**Kick-off: three-wheeled solar racer**

Our client, a consumer brand with a range of science toys, wants a small three-wheeled toy car that runs on sunlight alone. It is for children of 8 and up, who should see at a glance how light becomes motion. We make it under contract and deliver it ready to run, 100,000 a year. It is a cheap impulse buy, so cost weighs heavily in every choice.

What it must do:

- Run whenever the sun is on it, with no battery and nothing to switch on. The panel is rated 1.5 V and 0.135 W in full sun, as printed on the box.
- Reach 0.5 m/s on a smooth, level floor in full sun, and still start and roll in half of full sun.
- Let the child aim the panel at the sun by hand, from level to at least 40 degrees, and keep it where it is put.
- Show part of the working drive from outside.
- Look like a racer, in bright colours that cannot chip off.

Limits:

- It must fit the range's carton, 115 mm long, 60 wide and 85 high inside, with the panel at any angle.
- Mass: 40 g at most.
- A child will push it along: 20 N straight down on the body. A hand may also push the panel's far edge with 10 N beyond the end of its travel.
- It stands in full sun on window sills: 0 to 60 °C.
- EN 71 and ASTM F963 for the stated age.

We have a tool room, moulding, light presses, printing, packing and assembly lines. Regional suppliers offer sheet metal, springs, turned and headed parts, castings, electronics, textiles, die-cut goods and plating.

---

**What the sunlight has to pay for**

At the 40 g limit the car weighs 0.39 N. I allow 7 % of that for rolling drag, or 0.027 N. On a 12.5 mm wheel radius this is 0.34 mN m. The panel gives 0.135 W / 1.5 V = 90 mA in full sun and about 45 mA in half.

The 20 N push lands on the drum, 28.5 mm ahead of the rear axle. With a 65 mm wheelbase the front wheel takes 20 × 28.5/65 = 8.8 N and each rear wheel 5.6 N. On the nose's tip, 52.7 mm ahead, the same push would put 16 N on the front wheel.

**1. One small motor, geared 13.4:1**

I choose a brushed N20 can wound for 1.5 V: 6 ohm, 2 mN m/A, 20 mA with no load.

- Straight on the wheel it fails. Even 90 mA gives only (90 − 20) × 2 = 140 µN m, or 0.14 mN m.
- In half sun it gives 0.05 mN m. At 75 % efficiency the ratio must be at least 0.34/(0.05 × 0.75) = 9.1.
- While rolling it turns at about 640 rad/s, and 0.5 m/s needs 40 rad/s at the wheel. The ratio must therefore stay below 16.

13.4 lies between. One pair of gears would need about 121 teeth against a 9-tooth pinion, 48 mm across at module 0.4, which is far larger than the wheel. Three spur stages do it: 30/9 × 33/10 × 22/18.

**2. The motor lies across the car**

A motor along the car would need a drive that turns the corner, such as a worm. At 40 % efficiency the worm would need 17:1 to start in half sun, and the car would then do 0.45 m/s. Laid across, all axes are parallel and plain spur gears serve. The motor, its shaft and tags take 20.6 mm of a grey drum 29.4 mm wide. A blue cowl, 20 mm across, wraps the drum and gives the car its shape.

**3. One driven wheel, two free ones**

A solid axle through both rear wheels would make them scrub whenever the car does not run quite straight, and there is no current to spare. Only the left rear wheel is driven. The price is a slight pull to the right.

Each rear wheel is pressed on its own headed steel axle, 2 mm in the bearing and 1.5 mm in the wheel. On the left the bearing ends 6.2 mm inside the wheel's middle, so the axle sees 5.6 × 6.2 = 35 N mm, or 44 MPa. Even all 20 N on one wheel would give only 158 MPa, against about 300 for drawn C10C.

**4. The last gear pair is the exhibit**

The first two stages run at module 0.4 in a closed case. The last is outside the left leg, where the child sees it: 18 teeth drive 22 teeth that stand on a disc behind the wheel. It is module 0.7, and its teeth are thinned by 0.22 mm in all, because dust gets in and its centre distance runs through several mouldings. At full torque the teeth push with 1.4 mN m / 7.7 mm = 0.18 N, too little to hurt a finger. When a child pushes the car, the hand drives them instead, and on a flat plate the mesh would lie open to a finger from both sides. The left leg's plate therefore carries a raised rim round the drive gear, 2.4 mm high and 1 mm thick. It stops 0.3 mm short of the wheel's teeth on each side of the mesh, too narrow for a finger, and leaves the gear's face in view. The pinch has still to be tested.

**5. The left half carries the train, the right half is the lid**

The grey body splits at the centre plane. A split through the shafts would leave every bearing in two pieces. Here the left half holds the compound gear's pin, the output bearing and the motor's front end, so one moulding sets the inner gears' centres, and the train can be run in the open before the lid goes on.

**6. Legs, spool and front arm form the chassis**

Two legs run down from the drum at 32 degrees. A spool between them holds them apart and covers the axle heads. A beam under the nose carries a one-sided arm for the front wheel; a fork would need a second plate with its own bearing, and would hide the wheel's face.

Pegs locate and four 1.4 × 8 screws hold: left leg to left half, the halves at the gear case, right leg to right half, and front arm through both halves of the beam.

**7. A panel that stays where it is put**

Three cells of 0.5 V in series give 1.5 V; one large cell would give 0.5. They lie under clear resin on a board 47.5 × 37 mm.

The panel assembly, about 10 g with its middle 21.7 mm from the hinge, pulls with up to 2.1 mN m. Detents would offer only a few angles, and a tight plastic joint relaxes in the heat. An O-ring on the 2 mm hinge pin, squeezed 25 % in its pocket, holds at any angle. I estimate 6 mN m after it has relaxed.

The stops are at 0 and 45 degrees. At 45 the holder lands on the drum about 3.5 mm from the pin, so 10 N at the edge becomes 10 × 45.4/3.5 = 130 N there. The cheeks are therefore 3 mm thick. Foam tape carries the board, while a rear hook and two side clips keep the tape from peeling.

**8. Two leads, away from the gears**

Red and black 28 AWG leads run from a keyed plug under the board, through a keeper on the holder, and round the drum's right end. They enter behind the motor through slots 0.8 mm wide, which pinch the 1 mm insulation. A tongue on the right leg shuts them in.

**How the pieces are made**

- *Body, cowl, canopy, legs, spool, arm, holder, rims:* injection-moulded ABS, coloured right through. Walls are mostly 1.1 to 1.5 mm, with draft along the pull. Cowl, spool, holder and rims need slides.
- *Gears:* moulded acetal, which runs dry on steel.
- *Tyres:* moulded TPE, stretched into the rims.
- *Pins and axles:* cold-headed C10C steel, knurled and nickel-plated. At this volume heading wastes less metal than turning.
- *Panel:* etched board with soldered cells and poured epoxy; the foam tape is die-cut.
- *Bought:* motor, O-ring, screws, cells, ribbon, resin, leads, plug and socket.

**Order of assembly**

1. Screw the left leg to the left half.
2. Press the output gear on its shaft, pass the shaft through its bearing and press on the drive gear.
3. Fit the compound gear and its pin, then the motor with its pinion. Run the train.
4. Lay in the O-ring, pass the plug through the right half's window, close the halves and screw them.
5. Fit the left wheel, spool, and right leg with its wheel; then the front arm with its wheel.
6. Set the holder on the drum and press in the hinge pin.
7. Snap on the cowl with its canopy.
8. Hook and clip in the panel, and plug in the leads.

The plug comes out for service. The cowl's hooks have square faces, so it comes off only if its open back is spread. The gear case is not meant to be reopened, since the hinge pin passes through both halves.

**Check against the brief**

| Target | Verdict |
|---|---|
| Carton 115 × 60 × 85 | Met: 102 long with the panel level, 50.4 wide, 73 high at 45 degrees |
| 40 g | 30 to 34 g by estimate; to be weighed |
| No battery, nothing to switch on | Met: the panel feeds the motor directly |
| 1.5 V, 0.135 W | Met by the cells' rating: 3 × 0.5 V × 90 mA = 0.135 W |
| 0.5 m/s | 0.59 by calculation; to be tested |
| Half sun | Rolling takes 37 of 45 mA; to be tested |
| Panel to 40 degrees | Met: 45. Its hold is to be tested |
| Visible drive | Met: the drive gear shows 8.5 mm beyond the tyre |
| Racer look, colours that cannot chip | Met: nose and canopy, coloured right through |
| 20 N on the body | About 19 MPa in the front arm by estimate with the push on the drum, but about 35 on the nose's tip, too much for hot ABS. Open until the arm is strengthened; to be tested |
| 10 N on the panel | About 33 MPa in the holder by estimate, against 42 for cool ABS but about 28 at 60 °C. It needs a thicker section or PC/ABS; to be tested |
| 0 to 60 °C | To be tested, above all the press fits |
| EN 71, ASTM F963 | To be tested |
| 100,000 a year | Moulding and heading suit it; line rate to be tested |
| Low cost | Not costed; slides and many small pieces work against it. Quotes are needed before tooling |

The weakest spot is the front arm. If its tyre skids sideways under the full push, I estimate 34 to 41 MPa beside the screw recess, against 42 for ABS. That is too close, and ABS loses about a third of its strength by 60 °C. The arm's plate, 2.1 mm thick there, must be thickened or moulded in a stronger plastic, and the stress worked out again. The slim beam would also not survive the 110 N test for small children's toys, so the age mark must stay. The open gears can pick up grit; if they jam in a dusty run, they need a clear cover.

design.py (build123d, millimetres) builds the pieces and their assembly, and ends with product, the parts list, where each made piece names the folder of its shop programs. Its other words: bodies: what moves as one, the first standing still; joins: how the copies of a body hold; joints: a tree, each at 0 in the pose drawn; holds_by: the pair that keeps a setting, or hand, or load; stops: copies that meet at the end of a range; couples: gears, screws, belts and cables; rolls: how it runs on the floor; cables: drawn only; order: each copy with the way it comes from, and how far; show: about six seconds of the product at work; along: threaded on before the wire is fixed; in_place: wound, tied or threaded where it sits; yearly: how many are made in a year; spec: the ratings, loads, sizes and flows of such a product; turn: leaves its place by turning; drives: what moves each axis. Part 1 of 2:

FILE: design.py
"""Solar racer: a three-wheeled toy car whose panel drives the left rear wheel through a 13.4:1 spur train."""
from functools import cache
from math import acos, atan2, cos, degrees, hypot, pi, radians, sin, tan

from build123d import *


# Layout
TYRE_R = 12.5
WHEELBASE = 65
TRACK = 45
LEG_LENGTH, LEG_ANGLE = 29.6, 32  # rear axle to drum axis
NOSE_ANGLE = 23
PANEL_ANGLE, PANEL_RANGE = 27, (0, 45)

# Moulding and fits
WALL = 1.2
DRAFT = 0.6
PEG_D, PEG_PLAY = 1.8, 0.1  # pegs and pilots only locate; screws hold the body halves, the legs and the front arm
LIGHT_GRIP = 0.04  # of one moulding in another, where it is also shut in
PIN_GRIP, MOTOR_GRIP = 0.02, 0.04  # of a steel pin under its knurl, which stands 0.08 larger, and of the smooth motor shaft
PLAY, GEAR_PLAY = 0.15, 0.1  # running bores of the wheels and of the gears, on the diameter
FLOAT = 0.15  # end float on each side
LEAD_IN = 0.3
BLEND = 0.4  # on the edges that show

# Pan-head screws for plastics, 1.4 x 8
SCREW_D, SCREW_LENGTH, SCREW_POINT, SCREW_HEAD_D, SCREW_HEAD_HEIGHT = 1.4, 8, 1.12, 2.7, 1.16
SCREW_PILOT_D, SCREW_CLEAR_D, SCREW_RECESS_D = 1.1, 1.6, 3.2

# Gears: module, teeth, profile shift, thinning for backlash
PRESSURE_ANGLE, DEDENDUM = 20, 1.3
PINION = (0.4, 9, 0.3, 0.02)
COMPOUND_WHEEL = (0.4, 30, -0.3, 0.08)
COMPOUND_PINION = (0.4, 10, 0.3, 0.02)
OUTPUT_GEAR = (0.4, 33, -0.3, 0.08)
DRIVE_GEAR = (0.7, 18, 0, 0.06)
WHEEL_GEAR = (0.7, 22, 0, 0.16)
GEAR_FACE = 2
OUTPUT_ANGLE = 42  # from the rear axle to the output shaft
GEAR_HUB_R, GEAR_RIM, GEAR_WEB = 2.1, 1.1, 1.2
PINION_SEAT, COMPOUND_LENGTH, GEAR_CAP = 2.8, 4.7, 0.8
OUTPUT_HUB, OUTPUT_HUB_R, DRIVE_HUB, THRUST_COLLAR = 1.8, 1.9, 1.3, 0.3
WHEEL_TOOTH_HEIGHT, WHEEL_TOOTH_TAIL_R, WHEEL_DISC = 2, 6, 1

# Steel pins
PIN_D, HEAD_D, HEAD_HEIGHT = 1.5, 2.4, 0.6
JOURNAL_D, JOURNAL_HEAD_D, STEP_LENGTH = 2, 2.8, 0.45  # stepped pins, whose knurled tip passes clear through their bearing
STUB_LENGTH, PIN_LENGTH, PIN_SEAT = 13, 9, 4
PIN_CHAMFER = 0.2

# Motor, N20 can
MOTOR_R, MOTOR_FLATS, MOTOR_LENGTH = 6, 10, 15
MOTOR_BUSH_R, MOTOR_BUSH, MOTOR_SHAFT_D, MOTOR_SHAFT = 2, 0.7, 1, 3.8
MOTOR_FRONT = 4.3  # left of the centre plane
ARMATURE_R, TAG_R, TAG_LENGTH = 3.4, 3.5, 1.8
MOTOR_OHMS, MOTOR_CONSTANT, IDLE_MILLIAMPS, RATED_MILLIAMPS = 6, 2, 20, 60  # the constant is in mN m/A

# Wheels
RIM_R, RIM_WIDTH, RIM_LIP = 9.15, 4.6, 1
GROOVE_R, FLANGE = 8.3, 0.9
DISH_DEPTH, DISH_WALL = 1.7, 1.1
HUB_R, HUB_TOP, CAP_R, CAP_TOP = 2.8, 1.7, 1.8, 2.7
HUB_END, SPIGOT_R, SPIGOT_FLATS = 2.6, 2.1, 3.4
SLOTS, SLOT_CIRCLE_R, SLOT_LENGTH, SLOT_WIDTH = 5, 6, 3.4, 1.7
FRONT_SLOT_ANGLE, REAR_SLOT_ANGLE = 90, 60
TYRE_WIDTH = 4.7
TYRE_GRIP, TYRE_RING = 0.09, 0.3  # the bore is tight in the groove, and a ring in it adds 3.6 % of stretch

# Grey body
CORE_R, CORE_HALF = 8.4, 14.7
CORE_FLATS, ROOM_FLATS, LEDGE, HOOK_GAP = 15.6, 12.5, -3, 14.2  # flats and ledges over which the shell snaps
CASE_WALL, END_WALL = 1.1, 1.5
OUTPUT_CASE_R, COMPOUND_CASE_R = 8.45, 7.85
POD_DEPTH, POD_TOP = 6, 5.3
RIB, RIB_ANGLES, RIB_INNER_R = 1, (70, 96, 150), 4.8  # motor cradle
EAR_REACH, EAR_ANGLE, EAR_R = 9.7, 168, 1.8  # screw post beside the output gear
BOSS_R = 2.2
SLEEVE_R, SLEEVE_ROOM, PILOT_R = 2.8, 9.6, 1.7  # the post to which the right leg is screwed
LEAD_D, CLAMP_PINCH = 1, 0.2
WINDOW_HALF, WINDOW_R, SILL_R, SILL_TOP, SLOT_DEPTH, SLOT_PITCH = 2.4, 4.45, 9.4, 11.7, 1.2, 1.8  # where the leads leave the drum
WINDOW_BEVEL = 1  # on the inner edge of the window, along which the plug slides out
BEAM_HALF, BEAM_LOW, BEAM_TOP, BEAM_STEP, BEAM_END = 3, -1.2, 2.6, 24.4, 29.4
TIP_TOP, TIP_LOW, TIP_CHEEK = 1.3, -0.3, 0.9
KEY_START, KEY_LOW = 25.7, -1.9
GUSSET, GUSSET_END = 1.1, 10.8
BELLY = [(5.6, -5.3), (11.6, -2.8), (20, BEAM_LOW)]  # the blend from the drum into the beam
ROOT_HALF, ROOT_END, ROOT_CORING, ROOT_CORING_R = 4.2, 20.9, (8.9, -1.7), 0.8  # the beam is wider under the nose
BEAM_PEG, ARM_PEGS, BEAM_SLOT, BEAM_SCREW = 10.5, (15, 22.5), (12.6, 16.6), (18.8, 0.4)
LUG_R, LUG_HALF, LUG_HEEL, LUG_FOOT, LUG_PEG = 2.7, 2.9, 9, (-11, 5), (-9.6, 8.3)
ORING_BORE, ORING_CORD, ORING_POCKET_D, ORING_POCKET = 1.8, 1, 3.5, 1.5  # O-ring in the lug, squeezed 25 % on the hinge pin

# Legs, axle housing and front arm
LEG_R, LEG_END, LEG_FACE, LEG_DEPTH = 5.15, 18.5, 17, 3.8
RING_R, RING_BORE_R, RING_FACE, NECK_WIDTH = 6.7, 4.3, 17.5, 5.6
LEG_SCREW_ON_LEG, LEG_SCREW_SEAT, LEG_SCREW_RING_R = (14.4, 2.4), 15.9, 2.4
RING_PEG_R, RING_PEG_ANGLE, RING_PEG_LENGTH = 5.5, 124, 2.2
GUARD_R, LEFT_PLATE, LEFT_NECK_START = 8.3, 1.5, 21.5
GUARD_HEIGHT, GUARD_GAP = 2.4, 0.3  # raised rim that keeps fingers out of the last gear pair
HOUSING_HALF, WAIST_HALF, WAIST_R = 10.5, 4.6, 4.3
SPUD_R, SPUD_LENGTH, SPUD_GRIP, SHOULDER_R, HEAD_ROOM_R = 2.7, 3, 0.07, 3.3, 1.6  # where the legs enter the housing
ARM_THICKNESS, ARM_DISC_R, ARM_RIB, ARM_RIB_WIDTH, ARM_LOW = 1.9, 6, 2, 2.6, -3.4
ARM_START, ARM_SCREW_SEAT, ARM_SWELL = 13, 3.9, 0.4
ARM_FLANGE_TAIL, ARM_FLANGE_TAPER = -2.5, 35  # the flange follows the belly to the arm's rear end, and narrows to nothing there

# Blue shell and canopy; x runs along the nose and z square to its deck
DRUM_R, DRUM_BORE_R, DRUM_HALF, DRUM_OPENING = 10, 8.45, 18, 118
CUTAWAY_HALF, CUTAWAY_TOP = 9.3, 0.8
DECK, NOSE_END, NOSE_CORNER_R, NOSE_DRAFT = 5, 27.9, 3.5, 3
NOSE_ROOT, NOSE_WAIST, NOSE_TIP_HALF, NOSE_FLARE_R = (8.3, 9), (14, 6.45), 6.05, 8
SKIRT_LINE = [(12.5, CUTAWAY_TOP), (15.5, -0.2), (19.1, -0.2), (20.6, -2.8), (24.3, -2.8), (24.6, 2.5)]
HOOD_START, HOOD_END, HOOD_REAR_R, HOOD_FRONT_R, HOOD_BLEND_R = -3, 10.7, 5, 5.5, 1.5
TAB_SLOT_END, FORK_SLOT_END, NOTCH_TOP = -1.6, -3.1, 3.8
CANOPY_R, CANOPY_LENGTH, CANOPY_WALL = 4.8, 8.5, 1
CANOPY_GAP, CANOPY_FLANGE, SADDLE_X = 0.4, 0.6, 21.5

# Panel and holder; x runs down the panel from its low edge and z up from its underside
PANEL_EDGE = (-1.1, 11.1)  # from the drum axis
PANEL_LENGTH, PANEL_WIDTH, PANEL_CORNER_R, BOARD, RESIN, RESIN_EDGE = 47.5, 37, 1.5, 1.2, 1.8, 3
NOTCH_DEPTH, NOTCH_HALF, NOTCH_R = 1.3, 2.9, 0.5  # in the rear edge, for the holder's hook
CELLS, CELL_PITCH, CELL_WIDTH, CELL_LENGTH, CELL_START, CELL_THICKNESS = 3, 10.8, 10.1, 42, -2.8, 0.2
FINGER_PITCH, FINGER_WIDTH, FINGER_HEIGHT = 4.4, 0.3, 0.05
RIBBON_LAP, RIBBON_FOOT, RIBBON_WIDTH, RIBBON_THICKNESS = 3.4, 1.5, 9.5, 0.1
PANEL_VOLTS, PANEL_MILLIAMPS = 1.5, 90  # in full sun
SOCKET_AT, SOCKET_PITCH = (-14.6, -7.1), 1.25  # PicoBlade, two poles, facing right under the board
SOCKET_WIDTH, SOCKET_BACK, SOCKET_MOUTH, SOCKET_HEIGHT = 4.25, 1.6, 2.6, 3.4
PLUG_WIDTH, PLUG_HEIGHT, PLUG_DEPTH, PLUG_COLLAR = 3.05, 2.2, 3, 1
PAD_SIZE, PAD_START, PAD_CORNER_R, PAD_THICKNESS = (34, 9), -10.5, 1, 0.5
SPINE_HALF, SPINE_FLOOR, SPINE_TAIL = 5, 1, 0.7
HOLDER_FRONT, HOLDER_REAR, HOLDER_HALF, CLIP_FRONT, CLIP_REAR, CLIP_TOP = -2.6, -7.6, 20, -1, -10, 2.4
LIP, HOOK_LIP, HOOK_HALF = 0.4, 0.7, 2.5  # how far the side clips and the rear hook reach over the board
KEEPER_SPAN, KEEPER_WIDTH, KEEPER_THICKNESS = (-11.6, -14.5), 1.7, 1  # the finger that holds the leads to the right arm
FORK_HALF, FORK_R, SIDE_GAP = 6, 2.4, 0.1
STOP_ANGLES = (99, 91)  # between which the chins of the cheeks land on the grey drum
TOE_ANGLE, TOE_LENGTH, TAB_RELIEF = 82, 0.8, 0.1  # the tab stays clear of the grey drum
TAB_HALF, TAB_TOP, TAB_FRONT = 4, 1.9, 2.1
HINGE_ON_PANEL = (-2.1, -2.9)

# Runs of the leads: under the holder, in the panel's frame; then in the open and inside the body, in the car's
RED_UNDER, BLACK_UNDER = [(-5.7, -14.9, -1.8), (-5.9, -18, -1.9)], [(-4, -13.6, -1.8), (-3.2, -17, -1.8)]
RED_OUTSIDE = [(17.6, -21.7, 39.8), (17.3, -22.5, 36.2), (16.3, -19.5, 29.2), (16.3, -19.2, 22.5), (18.2, -18.6, 18.7), (19.2, -15.2, 17.6), (17.8, -11.4, 17.5), (15.1, -9.8, 18.7), (15.3, -10.6, 20.9)]
BLACK_OUTSIDE = [(20.2, -20.5, 38.3), (19.9, -22.5, 35.2), (17.3, -22, 31.4), (13.6, -18.4, 28.9), (12.3, -14.4, 27.8), (13, -11.6, 25.9), (14.7, -11.1, 23.8)]
RED_INSIDE, BLACK_INSIDE = [(22.6, -11.5, 24.5)], [(21.4, -11.5, 28.2)]


def polar(radius, angle, at=(0, 0)):
    return (at[0] + radius * cos(radians(angle)), at[1] + radius * sin(radians(angle)))


def turned(point, angle, at=(0, 0)):
    return polar(point[1], angle + 90, polar(point[0], angle, at))


def bearing(start, end):
    return degrees(atan2(end[1] - start[1], end[0] - start[0]))


def centres(first, second):
    return first[0] * (first[1] + second[1]) / 2


def meshing(gear, angle, at, mate, mate_at):
    """The angle at which mate has a gap for the teeth of gear."""
    line = bearing(at, mate_at)
    return line + 180 + 180 / mate[1] - (angle - line) * gear[1] / mate[1]


# Axes in side view, from the drum axis
DRUM = polar(LEG_LENGTH, LEG_ANGLE, (0, TYRE_R))
MOTOR = (0, 0)
AXLE = polar(LEG_LENGTH, LEG_ANGLE + 180)
FRONT_AXLE = (AXLE[0] + WHEELBASE, AXLE[1])
OUTPUT = polar(centres(DRIVE_GEAR, WHEEL_GEAR), OUTPUT_ANGLE, AXLE)
FIRST_SPAN, SECOND_SPAN, TRAIN_SPAN = centres(PINION, COMPOUND_WHEEL), centres(COMPOUND_PINION, OUTPUT_GEAR), hypot(*OUTPUT)
MOTOR_ANGLE = bearing(MOTOR, OUTPUT) - degrees(acos((FIRST_SPAN**2 + TRAIN_SPAN**2 - SECOND_SPAN**2) / (2 * FIRST_SPAN * TRAIN_SPAN)))
COMPOUND = polar(FIRST_SPAN, MOTOR_ANGLE)
HINGE = turned(HINGE_ON_PANEL, -PANEL_ANGLE, PANEL_EDGE)
OUTPUT_ON_LEG = polar(centres(DRIVE_GEAR, WHEEL_GEAR), OUTPUT_ANGLE - LEG_ANGLE)
AXLE_ON_ARM = turned(FRONT_AXLE, NOSE_ANGLE)
BEAM_MID = (BEAM_LOW + BEAM_TOP) / 2
BODY_PEGS = [LUG_PEG, turned((BEAM_PEG, BEAM_MID), -NOSE_ANGLE)]
RING_PEG = polar(RING_PEG_R, MOTOR_ANGLE - RING_PEG_ANGLE)
EAR = polar(EAR_REACH, EAR_ANGLE, OUTPUT)
EAR_ON_LEG = polar(EAR_REACH, EAR_ANGLE - LEG_ANGLE, OUTPUT_ON_LEG)
LEG_SCREW = turned(LEG_SCREW_ON_LEG, LEG_ANGLE, AXLE)
NOSE_SCREW = turned(BEAM_SCREW, -NOSE_ANGLE)

# Distances from the centre plane
CORE_FLOOR = CORE_HALF - END_WALL
COMPOUND_BOSS = CORE_HALF - PIN_SEAT
COMPOUND_Y = COMPOUND_BOSS - FLOAT - COMPOUND_LENGTH
PINION_Y = MOTOR_FRONT + MOTOR_SHAFT - PINION_SEAT
OUTPUT_Y = COMPOUND_Y + GEAR_FACE + 0.4
OUTPUT_BOSS = OUTPUT_Y + GEAR_FACE + FLOAT
LEG_INSIDE = LEG_FACE - LEG_DEPTH
LEFT_FACE = CORE_HALF + LEFT_PLATE
LEFT_THRUST = LEFT_FACE + 0.1
DRIVE_Y = LEFT_THRUST + FLOAT + THRUST_COLLAR
SHAFT_HEAD = OUTPUT_Y - OUTPUT_HUB
SHAFT_END = DRIVE_Y + GEAR_FACE + DRIVE_HUB - GEAR_CAP
AXLE_TIP = PIN_SEAT - HUB_END  # beyond the wheel's middle
STUB_HEAD = TRACK / 2 + AXLE_TIP - STUB_LENGTH
WHEEL_GEAR_Y = (TRACK - RIM_WIDTH) / 2 - WHEEL_DISC
FORK_INSIDE = LUG_HALF + SIDE_GAP

# Journal and whole length of the stepped pins
STUB_AXLE = (STUB_LENGTH - PIN_SEAT - FLOAT, STUB_LENGTH)
OUTPUT_SHAFT = (LEFT_THRUST - SHAFT_HEAD, SHAFT_END - SHAFT_HEAD)
HINGE_PIN = (FORK_HALF + FORK_INSIDE - FLOAT, 2 * FORK_HALF)

# Places on the panel
FLOOR_TOP = -PAD_THICKNESS
FLOOR_LOW = FLOOR_TOP - SPINE_FLOOR
LIP_LOW = BOARD + SIDE_GAP
HOOK_FACE = NOTCH_DEPTH - PANEL_LENGTH - SIDE_GAP
KEEPER_FRONT, KEEPER_TOP = HOLDER_REAR - LEAD_IN, CLAMP_PINCH - WALL - LEAD_D

UP = (Align.CENTER, Align.CENTER, Align.MIN)
LEAD_WAY = Plane.XY.rotated((0, 0, LEG_ANGLE + 180))  # x runs from the drum axis down the legs


def level(z):
    return Plane.XY.offset(z)


def post(at, radius, start, end, mode=Mode.ADD, taper=0):
    """A round boss or hole along z, which narrows by taper from start to end."""
    with Locations(Plane((*at, start), z_dir=(0, 0, end - start))):
        if taper:
            Cone(radius, radius - abs(end - start) * tan(radians(taper)), abs(end - start), align=UP, mode=mode)
        else:
            Cylinder(radius, abs(end - start), align=UP, mode=mode)


def peg(at, radius, start, end):
    """A peg along z with a lead-in at its end."""
    neck = end - LEAD_IN if end > start else end + LEAD_IN
    post(at, radius, start, neck)
    post(at, radius, neck, end, taper=30)


def bore(at, diameter, mouth, end):
    """A hole along z with a lead-in at its mouth."""
    post(at, diameter / 2, mouth, end, Mode.SUBTRACT)
    post(at, diameter / 2 + LEAD_IN * tan(radians(30)), mouth, mouth + (LEAD_IN if end > mouth else -LEAD_IN), Mode.SUBTRACT, 30)


def screw_hole(at, mouth, end):
    """A drafted hole in which a screw forms its own thread."""
    post(at, (SCREW_PILOT_D + abs(end - mouth) * tan(radians(DRAFT))) / 2, mouth, end, Mode.SUBTRACT, DRAFT)
    post(at, SCREW_CLEAR_D / 2, mouth, mouth + (LEAD_IN if end > mouth else -LEAD_IN), Mode.SUBTRACT, 45)


def flatted(radius, across, angle=0):
    """A circle with two flats that face along angle."""
    with BuildSketch() as outline:
        Circle(radius)
        Rectangle(across, 3 * radius, rotation=angle, mode=Mode.INTERSECT)
    return outline.sketch


def flank(gear):
    """Root and tip radius, and three points of one involute flank as radius and angle."""
    module, count, shift, thinning = gear
    pressure, pitch_r = radians(PRESSURE_ANGLE), module * count / 2
    base_r, root_r = pitch_r * cos(pressure), pitch_r - module * (DEDENDUM - shift)
    tip_r = pitch_r + module * (shift + 1)
    half = (pi / 2 + 2 * shift * tan(pressure)) / count - thinning / (2 * pitch_r) + tan(pressure) - pressure
    start = max(base_r, root_r)
    radii = (start, 0.55 * start + 0.45 * tip_r, tip_r)
    return root_r, tip_r, [(r, degrees(half - tan(acos(base_r / r)) + acos(base_r / r))) for r in radii]


def spur_outline(gear):
    root_r, _, points = flank(gear)
    step, foot = 360 / gear[1], points[0][1]
    with BuildSketch() as outline:
        with BuildLine():
            for middle in (k * step for k in range(gear[1])):
                rising, falling = ([polar(r, middle + way * a) for r, a in points] for way in (-1, 1))
                ThreePointArc(*rising)
                Line(rising[-1], falling[-1])
                ThreePointArc(*falling)
                gap = [polar(root_r, middle + foot), polar(root_r, middle + step - foot)]
                if root_r < points[0][0]:
                    gap = [falling[0], *gap, polar(points[0][0], middle + step - foot)]
                Polyline(*gap)
        make_face()
    return outline.sketch


def core_web(gear, hub_r):
    """Thins a gear to a web between its hub and its rim."""
    with BuildSketch(Plane.XZ) as groove:
        with Locations((hub_r, GEAR_WEB)):
            RectangleRounded(flank(gear)[0] - GEAR_RIM - hub_r, GEAR_FACE, 0.4, align=(Align.MIN, Align.MIN))
    revolve(groove.sketch, Axis.Z, mode=Mode.SUBTRACT)


def make_pinion():
    with BuildPart() as pinion:
        extrude(spur_outline(PINION), PINION_SEAT + GEAR_CAP, dir=(0, 0, 1))
        bore((0, 0), MOTOR_SHAFT_D - MOTOR_GRIP, 0, PINION_SEAT)  # 1 mm motor shaft
    return pinion.part


def make_compound_gear():
    with BuildPart() as gear:
        extrude(spur_outline(COMPOUND_WHEEL), GEAR_FACE, dir=(0, 0, 1))
        extrude(spur_outline(COMPOUND_PINION), COMPOUND_LENGTH, dir=(0, 0, 1))
        core_web(COMPOUND_WHEEL, flank(COMPOUND_PINION)[1] + 0.2)
        bore((0, 0), PIN_D + GEAR_PLAY, 0, COMPOUND_LENGTH)
    return gear.part


def make_output_gear():
    """Its flat back faces the bearing, and its hub is pressed up to the shaft's head."""
    with BuildPart() as gear:
        extrude(spur_outline(OUTPUT_GEAR), GEAR_FACE, dir=(0, 0, 1))
        post((0, 0), OUTPUT_HUB_R, GEAR_FACE, GEAR_FACE + OUTPUT_HUB)
        core_web(OUTPUT_GEAR, OUTPUT_HUB_R)
        bore((0, 0), JOURNAL_D - PIN_GRIP, GEAR_FACE + OUTPUT_HUB, 0)
    return gear.part


def make_drive_gear():
    """The shaft's tip bottoms in its closed hub, which sets the end float."""
    with BuildPart() as gear:
        extrude(spur_outline(DRIVE_GEAR), GEAR_FACE, dir=(0, 0, 1))
        post((0, 0), GEAR_HUB_R, -THRUST_COLLAR, GEAR_FACE + DRIVE_HUB)
        core_web(DRIVE_GEAR, GEAR_HUB_R)
        bore((0, 0), PIN_D - PIN_GRIP, -THRUST_COLLAR, SHAFT_END - DRIVE_Y)
    return gear.part


def make_wheel_gear():
    """A disc with standing teeth, keyed on the flats of the left rim's hub."""
    points = flank(WHEEL_GEAR)[2]
    hub_end = LEFT_THRUST + FLOAT - WHEEL_GEAR_Y
    socket_floor = TRACK / 2 - HUB_END - WHEEL_GEAR_Y - 0.1
    sleeve_top = WHEEL_DISC + 1.4
    with BuildSketch() as tooth:
        with BuildLine():
            rising, falling = ([polar(r, way * a) for r, a in points] for way in (-1, 1))
            ThreePointArc(*rising)
            Line(rising[-1], falling[-1])
            ThreePointArc(*falling)
            Polyline(falling[0], (WHEEL_TOOTH_TAIL_R, 0.25), (WHEEL_TOOTH_TAIL_R, -0.25), rising[0])
        make_face()
    with BuildPart() as gear:
        post((0, 0), RIM_R, 0, WHEEL_DISC)
        with BuildSketch():
            with PolarLocations(0, WHEEL_GEAR[1]):
                add(tooth.sketch)
        extrude(amount=WHEEL_TOOTH_HEIGHT, dir=(0, 0, -1))
        post((0, 0), GEAR_HUB_R, 0, hub_end)
        post((0, 0), SPIGOT_R + 1, WHEEL_DISC, sleeve_top)
        socket = Pos(Z=socket_floor) * flatted(SPIGOT_R - LIGHT_GRIP / 2, SPIGOT_FLATS - LIGHT_GRIP)
        extrude(socket, sleeve_top, mode=Mode.SUBTRACT)
        bore((0, 0), JOURNAL_D + PEG_PLAY, hub_end, sleeve_top)
    return gear.part


def make_rim():
    """Dished wheel with a tyre groove and a closed hub; z points outward."""
    face, lip_r, barrel_r = RIM_WIDTH / 2, RIM_R - RIM_LIP, GROOVE_R - 1
    dish, back = face - DISH_DEPTH, face - DISH_DEPTH - DISH_WALL
    with BuildPart() as rim:
        with BuildSketch(Plane.XZ) as section:
            with BuildLine():
                Polyline((HUB_R, dish), (HUB_R, HUB_TOP), (CAP_R, HUB_TOP), (CAP_R, CAP_TOP), (0, CAP_TOP), (0, back), (HUB_R, back))
                RadiusArc((HUB_R, back), (barrel_r, back + 1.1), -14)
                Polyline((barrel_r, back + 1.1), (barrel_r + 0.05, -face), (RIM_R, -face), (RIM_R, FLANGE - face), (GROOVE_R, FLANGE - face),
                         (GROOVE_R, face - FLANGE), (RIM_R, face - FLANGE), (RIM_R, face), (lip_r, face))
                RadiusArc((lip_r, face), (HUB_R, dish), 12)
            make_face()
            fillet([v for v in section.vertices() if (round(v.X, 2), round(v.Y, 2)) in ((HUB_R, HUB_TOP), (CAP_R, CAP_TOP))], 0.5)
            fillet([v for v in section.vertices() if abs(v.Y - face) < 0.01], BLEND)
        revolve(axis=Axis.Z)
        extrude(Pos(Z=back) * flatted(SPIGOT_R, SPIGOT_FLATS), back + HUB_END, dir=(0, 0, -1))  # key for the wheel gear
        chamfer(rim.faces().sort_by(Axis.Z)[0].edges(), 0.2)
        with BuildSketch():
            with PolarLocations(SLOT_CIRCLE_R, SLOTS):
                Ellipse(SLOT_WIDTH / 2, SLOT_LENGTH / 2)
        extrude(amount=face, both=True, mode=Mode.SUBTRACT)
        bore((0, 0), PIN_D - PIN_GRIP, -HUB_END, AXLE_TIP)
    return rim.part


def make_tyre():
    side, bead = TYRE_WIDTH / 2, RIM_WIDTH / 2 - FLANGE
    shoulder, seat = TYRE_R - side, GROOVE_R - TYRE_GRIP / 2
    with BuildPart() as tyre:
        with BuildSketch(Plane.XZ):
            with BuildLine():
                Polyline((RIM_R, side - 0.2), (RIM_R, bead), (seat, bead), (seat, bead / 2))
                ThreePointArc((seat, bead / 2), (seat - TYRE_RING, 0), (seat, -bead / 2))
                Polyline((seat, -bead / 2), (seat, -bead), (RIM_R, -bead), (RIM_R, 0.2 - side))
                TangentArc((shoulder, -side), (RIM_R, 0.2 - side), tangent=(-1, 0))
                ThreePointArc((shoulder, -side), (TYRE_R, 0), (shoulder, side))
                TangentArc((shoulder, side), (RIM_R, side - 0.2), tangent=(-1, 0))
            make_face()
        revolve(axis=Axis.Z)
    return tyre.part


def head_profile(diameter):
    radius, c = diameter / 2, PIN_CHAMFER
    return [(radius, 0), (radius, HEAD_HEIGHT - c), (radius - c, HEAD_HEIGHT), (0, HEAD_HEIGHT)]


def tip_profile(length):
    return [(0, -length), (PIN_D / 2 - PIN_CHAMFER, -length), (PIN_D / 2, PIN_CHAMFER - length)]


def pin_profile(length):
    """Half section of a headed pin; the head bears on z = 0."""
    return [*tip_profile(length), (PIN_D / 2, 0), *head_profile(HEAD_D)]


def stepped_profile(journal, length):
    """The same with a journal under the head, and a cone from there to the tip."""
    return [*tip_profile(length), (PIN_D / 2, -journal - STEP_LENGTH), (JOURNAL_D / 2, -journal), (JOURNAL_D / 2, 0), *head_profile(JOURNAL_HEAD_D)]


def headed_pin(profile):
    with BuildPart() as pin:
        with BuildSketch(Plane.XZ):
            Polygon(*profile, align=None)
        revolve(axis=Axis.Z)
    return pin.part


def make_stub_axle():  # its knurled tip bottoms in the rim
    return headed_pin(stepped_profile(*STUB_AXLE))


def make_axle_pin():  # carries the front wheel or the compound gear
    return headed_pin(pin_profile(PIN_LENGTH))


def make_output_shaft():  # knurled under its head for the output gear, and on its smaller tip for the drive gear
    return headed_pin(stepped_profile(*OUTPUT_SHAFT))


def make_hinge_pin():  # its knurled tip is pressed into the holder's right cheek, so that it turns in the lug
    return headed_pin(stepped_profile(*HINGE_PIN))


def make_friction_ring():
    with BuildPart() as ring:
        Torus((ORING_BORE + ORING_CORD) / 2, ORING_CORD / 2)
    return ring.part


def make_screw():
    shank, head = SCREW_D / 2, SCREW_HEAD_D / 2
    with BuildPart() as screw:
        with BuildSketch(Plane.XZ):
            Polygon((0, -SCREW_LENGTH), (0.15, -SCREW_LENGTH), (shank, SCREW_POINT - SCREW_LENGTH), (shank, 0), (head, 0), (head, SCREW_HEAD_HEIGHT - 0.5),
                    (head - 0.4, SCREW_HEAD_HEIGHT), (0, SCREW_HEAD_HEIGHT), align=None)
        revolve(axis=Axis.Z)
        with BuildSketch(level(SCREW_HEAD_HEIGHT)):  # cross recess
            Rectangle(SCREW_D, 0.35)
            Rectangle(0.35, SCREW_D)
        extrude(amount=-0.6, mode=Mode.SUBTRACT)
    return screw.part


def make_motor_case():  # N20 can with its magnets, brush cap and two solder tags
    with BuildPart() as case:
        extrude(flatted(MOTOR_R, MOTOR_FLATS), MOTOR_LENGTH, dir=(0, 0, -1))
        post((0, 0), MOTOR_BUSH_R, 0, MOTOR_BUSH)
        with Locations(*[(0, way * TAG_R, -MOTOR_LENGTH - TAG_LENGTH) for way in (-1, 1)]):
            Box(1.5, 0.3, TAG_LENGTH, align=UP)
        post((0, 0), ARMATURE_R + 0.3, -1, 2 - MOTOR_LENGTH, Mode.SUBTRACT)
        post((0, 0), (MOTOR_SHAFT_D + 0.04) / 2, MOTOR_BUSH, 0.5 - MOTOR_LENGTH, Mode.SUBTRACT)
    return case.part


def make_motor_rotor():  # shaft, wound armature and commutator
    with BuildPart() as rotor:
        post((0, 0), MOTOR_SHAFT_D / 2, 0.6 - MOTOR_LENGTH, MOTOR_SHAFT)
        post((0, 0), ARMATURE_R, -1.2, 5 - MOTOR_LENGTH)
        post((0, 0), 1, 5 - MOTOR_LENGTH, 2.2 - MOTOR_LENGTH)
    return rotor.part


def beam_outline(low_points):
    """Side view of the beam that runs forward under the nose."""
    points = [BELLY[-1], (BEAM_STEP, BEAM_LOW), *low_points, (BEAM_END, TIP_TOP), (BEAM_STEP + 0.6, TIP_TOP), (BEAM_STEP, BEAM_TOP),
              (GUSSET_END, BEAM_TOP), (CORE_R - 1.5, BEAM_TOP + GUSSET), BELLY[0]]
    with BuildSketch() as outline:
        with BuildLine():
            Polyline(*[turned(p, -NOSE_ANGLE) for p in points])
            ThreePointArc(*[turned(p, -NOSE_ANGLE) for p in BELLY])
        make_face()
    return outline.sketch


def beam_part(start, end):
    """The beam with its deep tip, between two places along the nose."""
    with BuildSketch() as outline:
        add(beam_outline([(KEY_START, KEY_LOW), (BEAM_END, KEY_LOW)]))
        with Locations(polar(start, -NOSE_ANGLE)):
            Rectangle(end - start, 2 * DRUM_R, rotation=-NOSE_ANGLE, align=(Align.MIN, Align.CENTER), mode=Mode.INTERSECT)
    return outline.sketch


def drum_room():
    return flatted(CORE_R - CASE_WALL, ROOM_FLATS, LEG_ANGLE + 90)


def core_outline():
    """The grey drum, with a ledge behind each flat."""
    with BuildSketch() as outline:
        add(flatted(CORE_R, CORE_FLATS, LEG_ANGLE + 90))
        for way in (-1, 1):
            with Locations(turned((LEDGE - 2, way * (HOOK_GAP / 2 + 1.05)), LEG_ANGLE)):
                Rectangle(4, 2, rotation=LEG_ANGLE, mode=Mode.SUBTRACT)
    return outline.sketch


def gear_case_outline(inset=0):
    """The rounds about the output gear and the compound gear."""
    return [Pos(at) * Face(Wire.make_circle(radius - inset)) for at, radius in ((OUTPUT, OUTPUT_CASE_R), (COMPOUND, COMPOUND_CASE_R))]


def pod_outline(inset=0):
    """The same rounds, cut down to the top of the right leg."""
    with BuildSketch() as below:
        with Locations(polar(POD_TOP - inset, LEG_ANGLE + 90)):
            Rectangle(2 * LEG_LENGTH, LEG_LENGTH, rotation=LEG_ANGLE, align=(Align.CENTER, Align.MAX))
    return [(disc & below.sketch).face() for disc in gear_case_outline(inset)]


def body_half(case, room, case_depth, case_wall, motor_end, root_end):
    """What both halves share: drum, gear case, beam, hinge lug and motor cradle. z runs outward from the centre plane."""
    heel = (HINGE[0] - LUG_HEEL, HINGE[1] + FLOOR_LOW - HINGE_ON_PANEL[1])
    with BuildPart() as cradle:
        with BuildSketch(Plane((0, 0, CORE_FLOOR), x_dir=(1, 0, 0), z_dir=(0, 0, -1))):
            for angle in (MOTOR_ANGLE + way * a for a in RIB_ANGLES for way in (-1, 1)):
                with Locations(polar(RIB_INNER_R, -angle)):
                    Rectangle(2.7, RIB + 0.2, rotation=-angle, align=(Align.MIN, Align.CENTER))
        extrude(amount=CORE_FLOOR - 1, taper=DRAFT)
        slack = 0.02 + motor_end * tan(radians(DRAFT))
        extrude(flatted(MOTOR_R + slack, MOTOR_FLATS + 2 * slack, MOTOR_ANGLE), motor_end, taper=DRAFT, mode=Mode.SUBTRACT)
    with BuildPart() as half:
        extrude(core_outline(), CORE_HALF, taper=DRAFT)
        for outline in case:
            extrude(outline, case_depth, taper=DRAFT)
        extrude(beam_outline([(KEY_START, BEAM_LOW), (KEY_START, TIP_LOW), (BEAM_END, TIP_LOW)]), BEAM_HALF, dir=(0, 0, 1))
        extrude(Pos(Z=BEAM_HALF) * beam_part(0, root_end), ROOT_HALF - BEAM_HALF, dir=(0, 0, 1), taper=3)
        post(turned(ROOT_CORING, -NOSE_ANGLE), ROOT_CORING_R, 0, ROOT_HALF - WALL, Mode.SUBTRACT)
        with BuildSketch():  # hinge lug, whose heel stops the panel when it is level
            Polygon(heel, (heel[0], heel[1] - 1.5), LUG_FOOT, (HINGE[0] + LUG_R - 0.05, LUG_FOOT[1]), (HINGE[0] + LUG_R - 0.05, HINGE[1]), (HINGE[0], heel[1]), align=None)
            with Locations(HINGE):
                Circle(LUG_R)
        extrude(amount=LUG_HALF)
        extrude(drum_room(), CORE_FLOOR, taper=DRAFT, mode=Mode.SUBTRACT)
        for outline in room:
            extrude(outline, case_depth - case_wall, taper=DRAFT, mode=Mode.SUBTRACT)
        add(cradle.part)
        bore(HINGE, JOURNAL_D + GEAR_PLAY, LUG_HALF, 0)
        post(HINGE, ORING_POCKET_D / 2, 0, ORING_POCKET / 2, Mode.SUBTRACT)
        post(RING_PEG, PEG_D / 2, CORE_FLOOR, CORE_HALF, Mode.SUBTRACT)  # for the leg's peg
    return half.part


def window_bevel():
    """The wedge that is taken off the window's inner edge; it ends in the window's sides, where the core shuts off."""
    with BuildPart() as wedge:
        with BuildSketch(Plane(LEAD_WAY.from_local_coords((WINDOW_R, 0, CORE_FLOOR)), x_dir=LEAD_WAY.x_dir, z_dir=-LEAD_WAY.y_dir)):
            Polygon((-WINDOW_BEVEL, 0), (WINDOW_BEVEL, 0), (0, WINDOW_BEVEL), align=None)
        extrude(amount=WINDOW_HALF + SIDE_GAP, both=True)
    return wedge.part


def make_right_body():
    """Grey half that closes the gear case. The leads leave it behind the motor, far from the gears, through two pinching slots."""
    with BuildPart() as body:
        for outline in gear_case_outline():  # lid
            extrude(outline, WALL, taper=DRAFT)
        for outline in pod_outline(CASE_WALL):
            extrude(outline, WALL, taper=DRAFT, mode=Mode.SUBTRACT)
        extrude(flatted(CORE_R - CASE_WALL / 2, ROOM_FLATS + CASE_WALL, LEG_ANGLE + 90), WALL, mode=Mode.SUBTRACT)
        add(body_half(pod_outline(), pod_outline(CASE_WALL), POD_DEPTH, WALL, MOTOR_LENGTH - MOTOR_FRONT + 0.1, ROOT_END))
        extrude(Pos(Z=BEAM_HALF - TIP_CHEEK) * beam_part(ROOT_END, BEAM_END), TIP_CHEEK, dir=(0, 0, 1))
        with BuildSketch():  # coring
            with Locations(turned((sum(BEAM_SLOT) / 2, BEAM_SCREW[1]), -NOSE_ANGLE)):
                SlotOverall(BEAM_SLOT[1] - BEAM_SLOT[0], 1.5, rotation=-NOSE_ANGLE)
        extrude(amount=ROOT_HALF - WALL, mode=Mode.SUBTRACT)
        screw_hole(NOSE_SCREW, 0, ROOT_HALF)
        post(EAR, EAR_R, 0, WALL)
        post(EAR, SCREW_CLEAR_D / 2, 0, WALL, Mode.SUBTRACT)
        for at in BODY_PEGS:
            peg(at, (PEG_D - PEG_PLAY) / 2, 0, -RING_PEG_LENGTH)
        post(LEG_SCREW, SLEEVE_R, POD_DEPTH, LEG_INSIDE - SIDE_GAP, taper=DRAFT)
        peg(LEG_SCREW, PILOT_R - PEG_PLAY / 2, LEG_INSIDE - SIDE_GAP, CORE_HALF)
        post(LEG_SCREW, SLEEVE_R - WALL, POD_DEPTH - WALL, SLEEVE_ROOM, Mode.SUBTRACT, DRAFT)
        screw_hole(LEG_SCREW, CORE_HALF, SLEEVE_ROOM)
        with BuildSketch(LEAD_WAY.offset(POD_DEPTH)):  # sill
            with Locations((SILL_R, 0)):
                Rectangle(SILL_R - CORE_R + CASE_WALL - 0.1, 2 * WINDOW_HALF + 0.2, align=(Align.MAX, Align.CENTER))
        extrude(amount=SILL_TOP - POD_DEPTH, taper=DRAFT)
        with BuildSketch(LEAD_WAY.offset(SILL_TOP)):  # window for the plug, which the leg's neck covers
            with Locations((WINDOW_R, 0)):
                Rectangle(SILL_R - WINDOW_R, 2 * WINDOW_HALF, align=(Align.MIN, Align.CENTER))
        extrude(amount=CORE_HALF - SILL_TOP, taper=-DRAFT, mode=Mode.SUBTRACT)
        add(window_bevel(), mode=Mode.SUBTRACT)
        with BuildSketch(Plane(LEAD_WAY.from_local_coords((WINDOW_R, 0, SILL_TOP)), x_dir=LEAD_WAY.y_dir, z_dir=LEAD_WAY.x_dir)):
            half, mouth = (LEAD_D - CLAMP_PINCH) / 2, LEAD_D / 2 + 0.05
            with GridLocations(SLOT_PITCH, 0, 2, 1):
                Polygon((-mouth, 0), (-half, -LEAD_IN), (-half, -SLOT_DEPTH), (half, -SLOT_DEPTH), (half, -LEAD_IN), (mouth, 0), align=None)
        extrude(amount=SILL_R - WINDOW_R, mode=Mode.SUBTRACT)
    return body.part


def make_left_body():
    """Grey half that carries the motor and the whole gear train."""
    with BuildPart() as body:
        add(body_half(gear_case_outline(), gear_case_outline(CASE_WALL), CORE_HALF, END_WALL, MOTOR_FRONT, ARM_START - SIDE_GAP))
        post(EAR, EAR_R + 0.1, 0, CORE_HALF, taper=DRAFT)  # takes a screw from each end
        screw_hole(EAR, 0, CORE_HALF / 2)
        screw_hole(EAR, CORE_HALF, CORE_HALF / 2)
        for at in BODY_PEGS + [turned((x, BEAM_MID), -NOSE_ANGLE) for x in ARM_PEGS]:
            post(at, PEG_D / 2, 0, BEAM_HALF, Mode.SUBTRACT)
        post(NOSE_SCREW, SCREW_CLEAR_D / 2, 0, BEAM_HALF, Mode.SUBTRACT)
        post(COMPOUND, BOSS_R - 0.3, CORE_FLOOR, COMPOUND_BOSS)
        bore(COMPOUND, PIN_D - PIN_GRIP, COMPOUND_BOSS, CORE_HALF)
        peg(OUTPUT, BOSS_R - PEG_PLAY / 2, OUTPUT_BOSS, LEFT_THRUST)  # shaft bearing, and pilot for the left leg
        bore(OUTPUT, JOURNAL_D + GEAR_PLAY, OUTPUT_BOSS, LEFT_THRUST)
        mirror(about=Plane.XY, mode=Mode.REPLACE)
    return body.part


def leg_ring(neck_start):
    """The ring that lies on the end of the grey drum, with its neck and peg."""
    with BuildPart() as ring:
        with BuildSketch(level(CORE_HALF)):
            with Locations((neck_start, 0)):
                Rectangle(LEG_LENGTH - neck_start, NECK_WIDTH, align=(Align.MIN, Align.CENTER))
            with Locations((LEG_LENGTH, 0)):
                Circle(RING_R)
        extrude(amount=RING_FACE - CORE_HALF)
        post((LEG_LENGTH, 0), RING_BORE_R, CORE_HALF, RING_FACE, Mode.SUBTRACT, DRAFT)
        fillet(ring.faces().sort_by(Axis.Z)[-1].edges(), BLEND)
        with BuildSketch(level(CORE_HALF)):  # coring
            start, end = neck_start + WALL, LEG_LENGTH - RING_BORE_R - WALL
            with Locations(((start + end) / 2, 0)):
                RectangleRounded(end - start, NECK_WIDTH - 2 * WALL, 0.4)
        extrude(amount=RING_FACE - CORE_HALF - WALL, mode=Mode.SUBTRACT)
        peg(turned(RING_PEG, -LEG_ANGLE, (LEG_LENGTH, 0)), (PEG_D - PEG_PLAY) / 2, CORE_HALF, CORE_HALF - RING_PEG_LENGTH)
    return ring.part


def leg_outline(inset=0):
    """The right leg as seen from the centre plane."""
    with BuildSketch(Plane((0, 0, LEG_FACE - inset), x_dir=(1, 0, 0), z_dir=(0, 0, -1))) as outline:
        Circle(LEG_R - inset)
        Rectangle(LEG_END - inset, 2 * (LEG_R - inset), align=(Align.MIN, Align.CENTER))
    return outline.sketch


def make_right_leg():
    """x runs from the rear axle to the drum axis, z outward from the centre plane."""
    spud_end, pocket_floor = HOUSING_HALF - SPUD_LENGTH, STUB_HEAD + WALL + FLOAT
    with BuildPart() as leg:
        extrude(leg_outline(), LEG_DEPTH, taper=DRAFT)
        extrude(leg_outline(WALL), LEG_DEPTH, taper=-DRAFT, mode=Mode.SUBTRACT)
        post((0, 0), LEG_R, LEG_FACE, HOUSING_HALF, taper=DRAFT)
        fillet(leg.faces().sort_by(Axis.Z)[-1].edges(), BLEND)
        post((0, 0), LEG_R - WALL, LEG_FACE, pocket_floor, Mode.SUBTRACT, DRAFT)
        post((0, 0), BOSS_R, pocket_floor, TRACK / 2 - HUB_END - FLOAT, taper=DRAFT)  # wheel bearing
        peg((0, 0), SPUD_R, HOUSING_HALF, spud_end)
        post((0, 0), HEAD_ROOM_R + 0.05, spud_end, STUB_HEAD + FLOAT, Mode.SUBTRACT, DRAFT)
        post((0, 0), (JOURNAL_D + PLAY) / 2 + 0.09, STUB_HEAD + FLOAT, TRACK / 2 - HUB_END - FLOAT, Mode.SUBTRACT, DRAFT)
        add(leg_ring(LEG_END - WALL))
        with BuildSketch(level(LEG_INSIDE)):  # socket for the body's post, which fills the leg's corner
            with Locations(LEG_SCREW_ON_LEG):
                Circle(PILOT_R + 0.9)
                with Locations((0, -PILOT_R - 0.9)):
                    Rectangle(LEG_END - WALL / 2 - LEG_SCREW_ON_LEG[0], LEG_R - WALL / 2 - LEG_SCREW_ON_LEG[1] + PILOT_R + 0.9, align=(Align.MIN, Align.MIN))
        extrude(amount=LEG_DEPTH - WALL)
        bore(LEG_SCREW_ON_LEG, 2 * PILOT_R, LEG_INSIDE, CORE_HALF)
        post(LEG_SCREW_ON_LEG, LEG_SCREW_RING_R, LEG_FACE - BLEND, RING_FACE - 0.1, taper=20)
        post(LEG_SCREW_ON_LEG, SCREW_RECESS_D / 2, RING_FACE, LEG_SCREW_SEAT, Mode.SUBTRACT)
        post(LEG_SCREW_ON_LEG, SCREW_CLEAR_D / 2, LEG_SCREW_SEAT, CORE_HALF, Mode.SUBTRACT)
        with BuildSketch(Plane((LEG_LENGTH - CORE_R + 0.3, 0, RING_FACE - WALL), x_dir=(1, 0, 0), z_dir=(0, 0, -1))):  # tongue that shuts the leads in their slots
            Rectangle(WALL, 2 * (WINDOW_HALF - SIDE_GAP))
        extrude(amount=RING_FACE - WALL - SILL_TOP - SIDE_GAP, taper=DRAFT)
    return leg.part


def make_left_leg():
    """A plate that is screwed on the gear case and shields the drive gear."""
    spud_end = HOUSING_HALF - SPUD_LENGTH
    guard_top = LEFT_FACE + GUARD_HEIGHT
    with BuildPart() as guard:  # rim round the drive gear, open where the wheel's teeth pass
        post(OUTPUT_ON_LEG, GUARD_R, LEFT_FACE, guard_top, taper=DRAFT)
        post(OUTPUT_ON_LEG, flank(DRIVE_GEAR)[1] + GUARD_GAP, guard_top, LEFT_FACE, Mode.SUBTRACT, DRAFT)
        post((0, 0), flank(WHEEL_GEAR)[1] + GUARD_GAP, guard_top, LEFT_FACE, Mode.SUBTRACT, DRAFT)
        post(EAR_ON_LEG, SCREW_RECESS_D / 2, guard_top, LEFT_FACE, Mode.SUBTRACT)  # room for the screw's head
    with BuildPart() as leg:
        with BuildSketch(level(CORE_HALF)):
            SlotCenterPoint((OUTPUT_ON_LEG[0] / 2, OUTPUT_ON_LEG[1] / 2), OUTPUT_ON_LEG, 2 * SHOULDER_R)
            with Locations(OUTPUT_ON_LEG):
                Circle(GUARD_R)
                Circle(BOSS_R, mode=Mode.SUBTRACT)
            with Locations(EAR_ON_LEG):
                Circle(EAR_R + 0.6)
                Circle(SCREW_CLEAR_D / 2, mode=Mode.SUBTRACT)
            with Locations((LEG_END, 0)):
                Rectangle(LEFT_NECK_START - LEG_END, NECK_WIDTH, align=(Align.MIN, Align.CENTER))
        extrude(amount=LEFT_PLATE)
        add(leg_ring(LEFT_NECK_START))
        add(guard.part)
        post((0, 0), SHOULDER_R, CORE_HALF, HOUSING_HALF, taper=DRAFT)
        peg((0, 0), SPUD_R, HOUSING_HALF, spud_end)
        post((0, 0), GEAR_HUB_R, LEFT_FACE, LEFT_THRUST)
        post((0, 0), HEAD_ROOM_R + 0.05, spud_end, STUB_HEAD + FLOAT, Mode.SUBTRACT, DRAFT)
        bore((0, 0), JOURNAL_D + PLAY, STUB_HEAD + FLOAT, LEFT_THRUST)
        mirror(about=Plane.XY, mode=Mode.REPLACE)
    return leg.part


def make_axle_housing():
    """The spool that keeps the legs apart and in line, and hides the heads of the stub axles."""
    seat_r, seat_end = SPUD_R - SPUD_GRIP / 2, HOUSING_HALF - SPUD_LENGTH
    with BuildPart() as housing:
        with BuildSketch(Plane.XZ) as section:
            Polygon((seat_r - 0.1, 0), (WAIST_R, 0), (WAIST_R, WAIST_HALF - 0.6), (LEG_R, WAIST_HALF + 0.9), (LEG_R, HOUSING_HALF - 0.2),
                    (LEG_R - 0.2, HOUSING_HALF), (seat_r, HOUSING_HALF), (seat_r, seat_end), align=None)
            fillet([v for v in section.vertices() if abs(v.Y - WAIST_HALF) < 1], 2)
            mirror(about=Plane.XZ)
        revolve(axis=Axis.Z)
    return housing.part


def make_front_arm():
    """x runs along the nose from the drum axis, z outward from the centre plane; the wheel hangs on its right."""
    face, boss_end = BEAM_HALF + ARM_THICKNESS, PIN_LENGTH - AXLE_TIP - FLOAT
    flange_knee, flange_top = BELLY[-1][0], BEAM_LOW - SIDE_GAP
    on_beam = Plane((0, 0, BEAM_HALF), x_dir=(1, 0, 0), z_dir=(0, 0, -1))
    with BuildPart() as flange:  # under the beam; it bridges the screw's recess
        with BuildSketch(level(BEAM_HALF)):
            Polygon((ARM_START, ARM_FLANGE_TAIL), (ARM_START, ARM_LOW), (flange_knee, flange_top - WALL), (BEAM_END, flange_top - WALL),
                    (BEAM_END, flange_top), (flange_knee, flange_top), align=None)
        extrude(amount=-BEAM_HALF, taper=DRAFT)
        split(bisect_by=Plane(level(BEAM_HALF).location * Pos(ARM_START, 0) * Rot(0, ARM_FLANGE_TAPER, 0)), keep=Keep.TOP)
    with BuildPart() as arm:
        with BuildSketch(level(BEAM_HALF)):
            Polygon((ARM_START, BEAM_TOP), (ARM_START, ARM_LOW), (AXLE_ON_ARM[0], ARM_LOW), (AXLE_ON_ARM[0], AXLE_ON_ARM[1] + 4.5),
                    (BEAM_END, TIP_TOP), (NOSE_END, TIP_TOP), (BEAM_STEP, BEAM_TOP), align=None)
            with Locations(AXLE_ON_ARM):
                Circle(ARM_DISC_R)
        extrude(amount=ARM_THICKNESS)
        with BuildSketch(Plane.XZ.offset(-BEAM_TOP)):  # the plate thickens toward its rear end, inside the nose's wall
            Polygon((ARM_START, face), (BEAM_STEP, face), (ARM_START, face + ARM_SWELL), align=None)
        extrude(amount=BEAM_TOP - ARM_LOW, dir=(0, -1, 0))
        with BuildSketch(level(face)):  # stiffening rib
            SlotCenterPoint((Vector(NOSE_END, TIP_LOW) + Vector(AXLE_ON_ARM)) / 2, AXLE_ON_ARM, ARM_RIB_WIDTH)
        extrude(amount=ARM_RIB)
        with BuildSketch(on_beam):  # key under the tip of the beam
            with Locations((KEY_START + SIDE_GAP, -TIP_LOW)):
                Rectangle(BEAM_END - KEY_START - SIDE_GAP, TIP_LOW - KEY_LOW, align=(Align.MIN, Align.MIN))
        extrude(amount=2 * BEAM_HALF - TIP_CHEEK - SIDE_GAP, taper=DRAFT)
        add(flange.part)
        for x in ARM_PEGS:
            peg((x, BEAM_MID), (PEG_D - PEG_PLAY) / 2, BEAM_HALF, 0.2)
        post(BEAM_SCREW, SCREW_RECESS_D / 2, ARM_SCREW_SEAT, face + ARM_SWELL, Mode.SUBTRACT)
        post(BEAM_SCREW, SCREW_CLEAR_D / 2, BEAM_HALF, ARM_SCREW_SEAT, Mode.SUBTRACT)
        post(AXLE_ON_ARM, BOSS_R, HUB_END + FLOAT, boss_end)
        bore(AXLE_ON_ARM, PIN_D + PLAY, boss_end, HUB_END)
        mirror(about=Plane.XY, mode=Mode.REPLACE)
    return arm.part

def nose_plan(inset=0):
    """Outline of the nose at the foot of its tabs."""
    low = min(z for _, z in SKIRT_LINE)
    grow = (DECK - low) * tan(radians(NOSE_DRAFT)) - inset
    root, waist, tip = ((x, y + grow) for x, y in (NOSE_ROOT, NOSE_WAIST, (NOSE_END + grow, NOSE_TIP_HALF)))
    right_root, right_waist, right_tip = ((x, -y) for x, y in (root, waist, tip))
    with BuildSketch(level(low)) as plan:
        with BuildLine():
            Polyline(root, (DRUM_R / 2, root[1]), (DRUM_R / 2, -root[1]), right_root)
            RadiusArc(right_root, right_waist, NOSE_FLARE_R)
            FilletPolyline(right_waist, right_tip, tip, waist, radius=NOSE_CORNER_R + grow)
            RadiusArc(waist, root, NOSE_FLARE_R)
        make_face()
    return plan.sketch, DECK - inset - low


def hood_cone(inset=0):
    """The cone behind the canopy, before its front is cut."""
    start = inset or HOOD_START
    with Locations(Plane((start, 0, DECK), x_dir=(0, 0, -1), z_dir=(1, 0, 0))):
        Cone(HOOD_REAR_R - inset, HOOD_FRONT_R - inset, HOOD_END + 2 * HOOD_BLEND_R - start, align=UP)


def hood_front(inset=0):
    return Plane((HOOD_END - inset, 0, DECK), z_dir=(1, 0, tan(radians(1))))


def hood_room():
    with BuildPart() as room:
        hood_cone(WALL)
        split(bisect_by=hood_front(WALL), keep=Keep.BOTTOM)
        split(bisect_by=level(DECK), keep=Keep.TOP)
        extrude(room.faces().sort_by(Axis.Z)[0], 2 * WALL)
    return room.part


@cache
def shell_skin():
    """Drum, hood and nose as one solid."""
    with BuildPart() as nose:
        extrude(*nose_plan(), dir=(0, 0, 1), taper=NOSE_DRAFT)
        fillet(nose.faces().sort_by(Axis.Z)[-1].edges().filter_by_position(Axis.X, NOSE_ROOT[0], NOSE_END + 1), BLEND)
    with BuildPart() as skin:
        Cylinder(DRUM_R, 2 * DRUM_HALF, rotation=(90, 0, 0))
        fillet(skin.edges().filter_by(GeomType.CIRCLE), BLEND)
        hood_cone()
        fillet(skin.edges().filter_by(GeomType.BSPLINE), HOOD_BLEND_R)
        split(bisect_by=hood_front(), keep=Keep.BOTTOM)
        add(nose.part)
    return skin.part


def drum_bore(side):
    """The drafted end of the drum's bore, which leaves the hooks standing; at the upper left, where the gear case is, a land rides on the flat instead."""
    start, axis = CUTAWAY_HALF - 0.3, LEG_ANGLE + NOSE_ANGLE
    length, depth = 4.2, 2.2
    hook_x = LEDGE - SIDE_GAP - length / 2
    lower = (hook_x, -(HOOK_GAP + depth) / 2)
    upper = (hook_x, (HOOK_GAP + depth) / 2) if side < 0 else (length / 2, (CORE_FLATS + depth) / 2 - start * tan(radians(DRAFT)))
    with BuildPart() as room:
        with Locations(Plane((0, side * start, 0), z_dir=(0, side, 0))):
            Cone(DRUM_BORE_R, DRUM_BORE_R + (DRUM_HALF - start) * tan(radians(DRAFT)), DRUM_HALF - start, align=UP)
        with BuildSketch(Plane.XZ.offset(-side * start)):
            with Locations(turned(lower, axis), turned(upper, axis)):
                Rectangle(length, depth, rotation=axis)
        extrude(amount=CORE_HALF - 1 - start, dir=(0, side, 0), mode=Mode.SUBTRACT)
    return room.part


def canopy_plan(inset, flange=0):
    with BuildSketch() as plan:
        Ellipse(CANOPY_LENGTH - inset + flange, CANOPY_R - inset + flange)
        split(bisect_by=Plane.YZ.offset(CANOPY_GAP + inset), keep=Keep.TOP)
    return plan.sketch


def make_shell():
    """Blue cowl that snaps round the grey drum, with nose and hood."""
    opening, far = LEG_ANGLE + NOSE_ANGLE + 180, 2 * DRUM_R
    with BuildPart() as nose_cut:
        with BuildSketch(Plane.XZ):
            Polygon((0, CUTAWAY_TOP), (0, -far), (NOSE_END + 2, -far), (NOSE_END + 2, SKIRT_LINE[-1][1]), *SKIRT_LINE[::-1], align=None)
        extrude(amount=far, both=True)
        with BuildSketch(level(-DRUM_R - 1)):
            Rectangle(4 * NOSE_END, 2 * CUTAWAY_HALF + 0.4)
        extrude(amount=far, taper=1, mode=Mode.INTERSECT)
    with BuildPart() as shell:
        add(shell_skin())
        add(nose_cut.part, mode=Mode.SUBTRACT)
        extrude(*nose_plan(WALL), dir=(0, 0, 1), taper=NOSE_DRAFT, mode=Mode.SUBTRACT)
        add(hood_room(), mode=Mode.SUBTRACT)
        Cylinder(DRUM_BORE_R, 2 * CUTAWAY_HALF - 0.6, rotation=(90, 0, 0), mode=Mode.SUBTRACT)
        add([drum_bore(-1), drum_bore(1)], mode=Mode.SUBTRACT)
        with BuildSketch(Plane.XZ):  # the opening through which the legs leave
            Polygon((0, 0), *[polar(far, opening + way * DRUM_OPENING / 2) for way in (-1, 0, 1)], align=None)
        extrude(amount=far, both=True, mode=Mode.SUBTRACT)
        for end, half in ((TAB_SLOT_END, TAB_HALF), (FORK_SLOT_END, FORK_HALF + HEAD_HEIGHT)):  # slot for the panel holder
            with BuildSketch():
                with Locations((end + 0.15, 0)):
                    Rectangle(far, 2 * half + 0.9, align=(Align.MAX, Align.CENTER))
            extrude(amount=DRUM_R + 1, taper=1, mode=Mode.SUBTRACT)
        Box(far, CORE_HALF + 0.3, NOTCH_TOP, align=(Align.MAX, Align.MIN, Align.MIN), mode=Mode.SUBTRACT)  # rests on the gear case
        extrude(Pos(HOOD_END, 0, DECK) * canopy_plan(LIGHT_GRIP / 2), WALL, dir=(0, 0, -1), mode=Mode.SUBTRACT)
        with BuildSketch(Plane.YZ.offset(SADDLE_X)):  # rests on the beam, and holds its halves and the front arm against the nose's left wall
            reach, side, foot = NOSE_TIP_HALF - WALL / 2, -BEAM_HALF - SIDE_GAP, BEAM_TOP - WALL
            Polygon((reach, BEAM_TOP), (reach, DECK - WALL), (-reach, DECK - WALL), (-reach, foot), (side - LEAD_IN, foot), (side, foot + LEAD_IN), (side, BEAM_TOP), align=None)
        extrude(amount=RIB)
    return shell.part


def make_canopy():
    """A dome that comes up through the deck; its flange is shut in between deck and beam."""
    depth = DECK - BEAM_TOP - SIDE_GAP
    with BuildPart() as canopy:
        extrude(Pos(Z=-WALL) * canopy_plan(0, CANOPY_FLANGE), depth - WALL, dir=(0, 0, -1))
        for inset, mode in ((0, Mode.ADD), (CANOPY_WALL, Mode.SUBTRACT)):
            with BuildPart(mode=mode):
                with BuildSketch():
                    Ellipse(CANOPY_LENGTH - inset, CANOPY_R - inset)
                    split(bisect_by=Plane.XZ, keep=Keep.BOTTOM)
                revolve(axis=Axis.X, revolution_arc=180)
                split(bisect_by=Plane((inset + CANOPY_GAP, 0, 0), z_dir=(1, 0, -tan(radians(1)))), keep=Keep.TOP)
                extrude(canopy_plan(inset), depth, dir=(0, 0, -1))
    return canopy.part


def raised(point, angle):
    """Where a point over the drum, given along and across the ray at angle, lies on the panel when that is tilted right up."""
    return turned(turned(point, angle, (-HINGE[0], -HINGE[1])), PANEL_RANGE[1], HINGE_ON_PANEL)


TAB_TOE, TAB_HEEL = (raised((CORE_R + TAB_RELIEF, way * TOE_LENGTH / 2), TOE_ANGLE) for way in (-1, 1))


def hinge_eyes():
    """The holes for the hinge pin, each with a lead-in on its left."""
    with BuildPart() as eyes:
        with BuildSketch():
            wide, narrow, flare = (JOURNAL_D + PEG_PLAY) / 2, (PIN_D - PIN_GRIP) / 2, LEAD_IN * tan(radians(30))
            Polygon((0, -FORK_HALF), (narrow, -FORK_HALF), (narrow, -FORK_INSIDE - LEAD_IN), (narrow + flare, -FORK_INSIDE), (wide, -FORK_INSIDE),
                    (wide, FORK_HALF - LEAD_IN), (wide + flare, FORK_HALF), (0, FORK_HALF), align=None)
        revolve(axis=Axis.Y)
    return Pos(HINGE_ON_PANEL[0], 0, HINGE_ON_PANEL[1]) * eyes.part
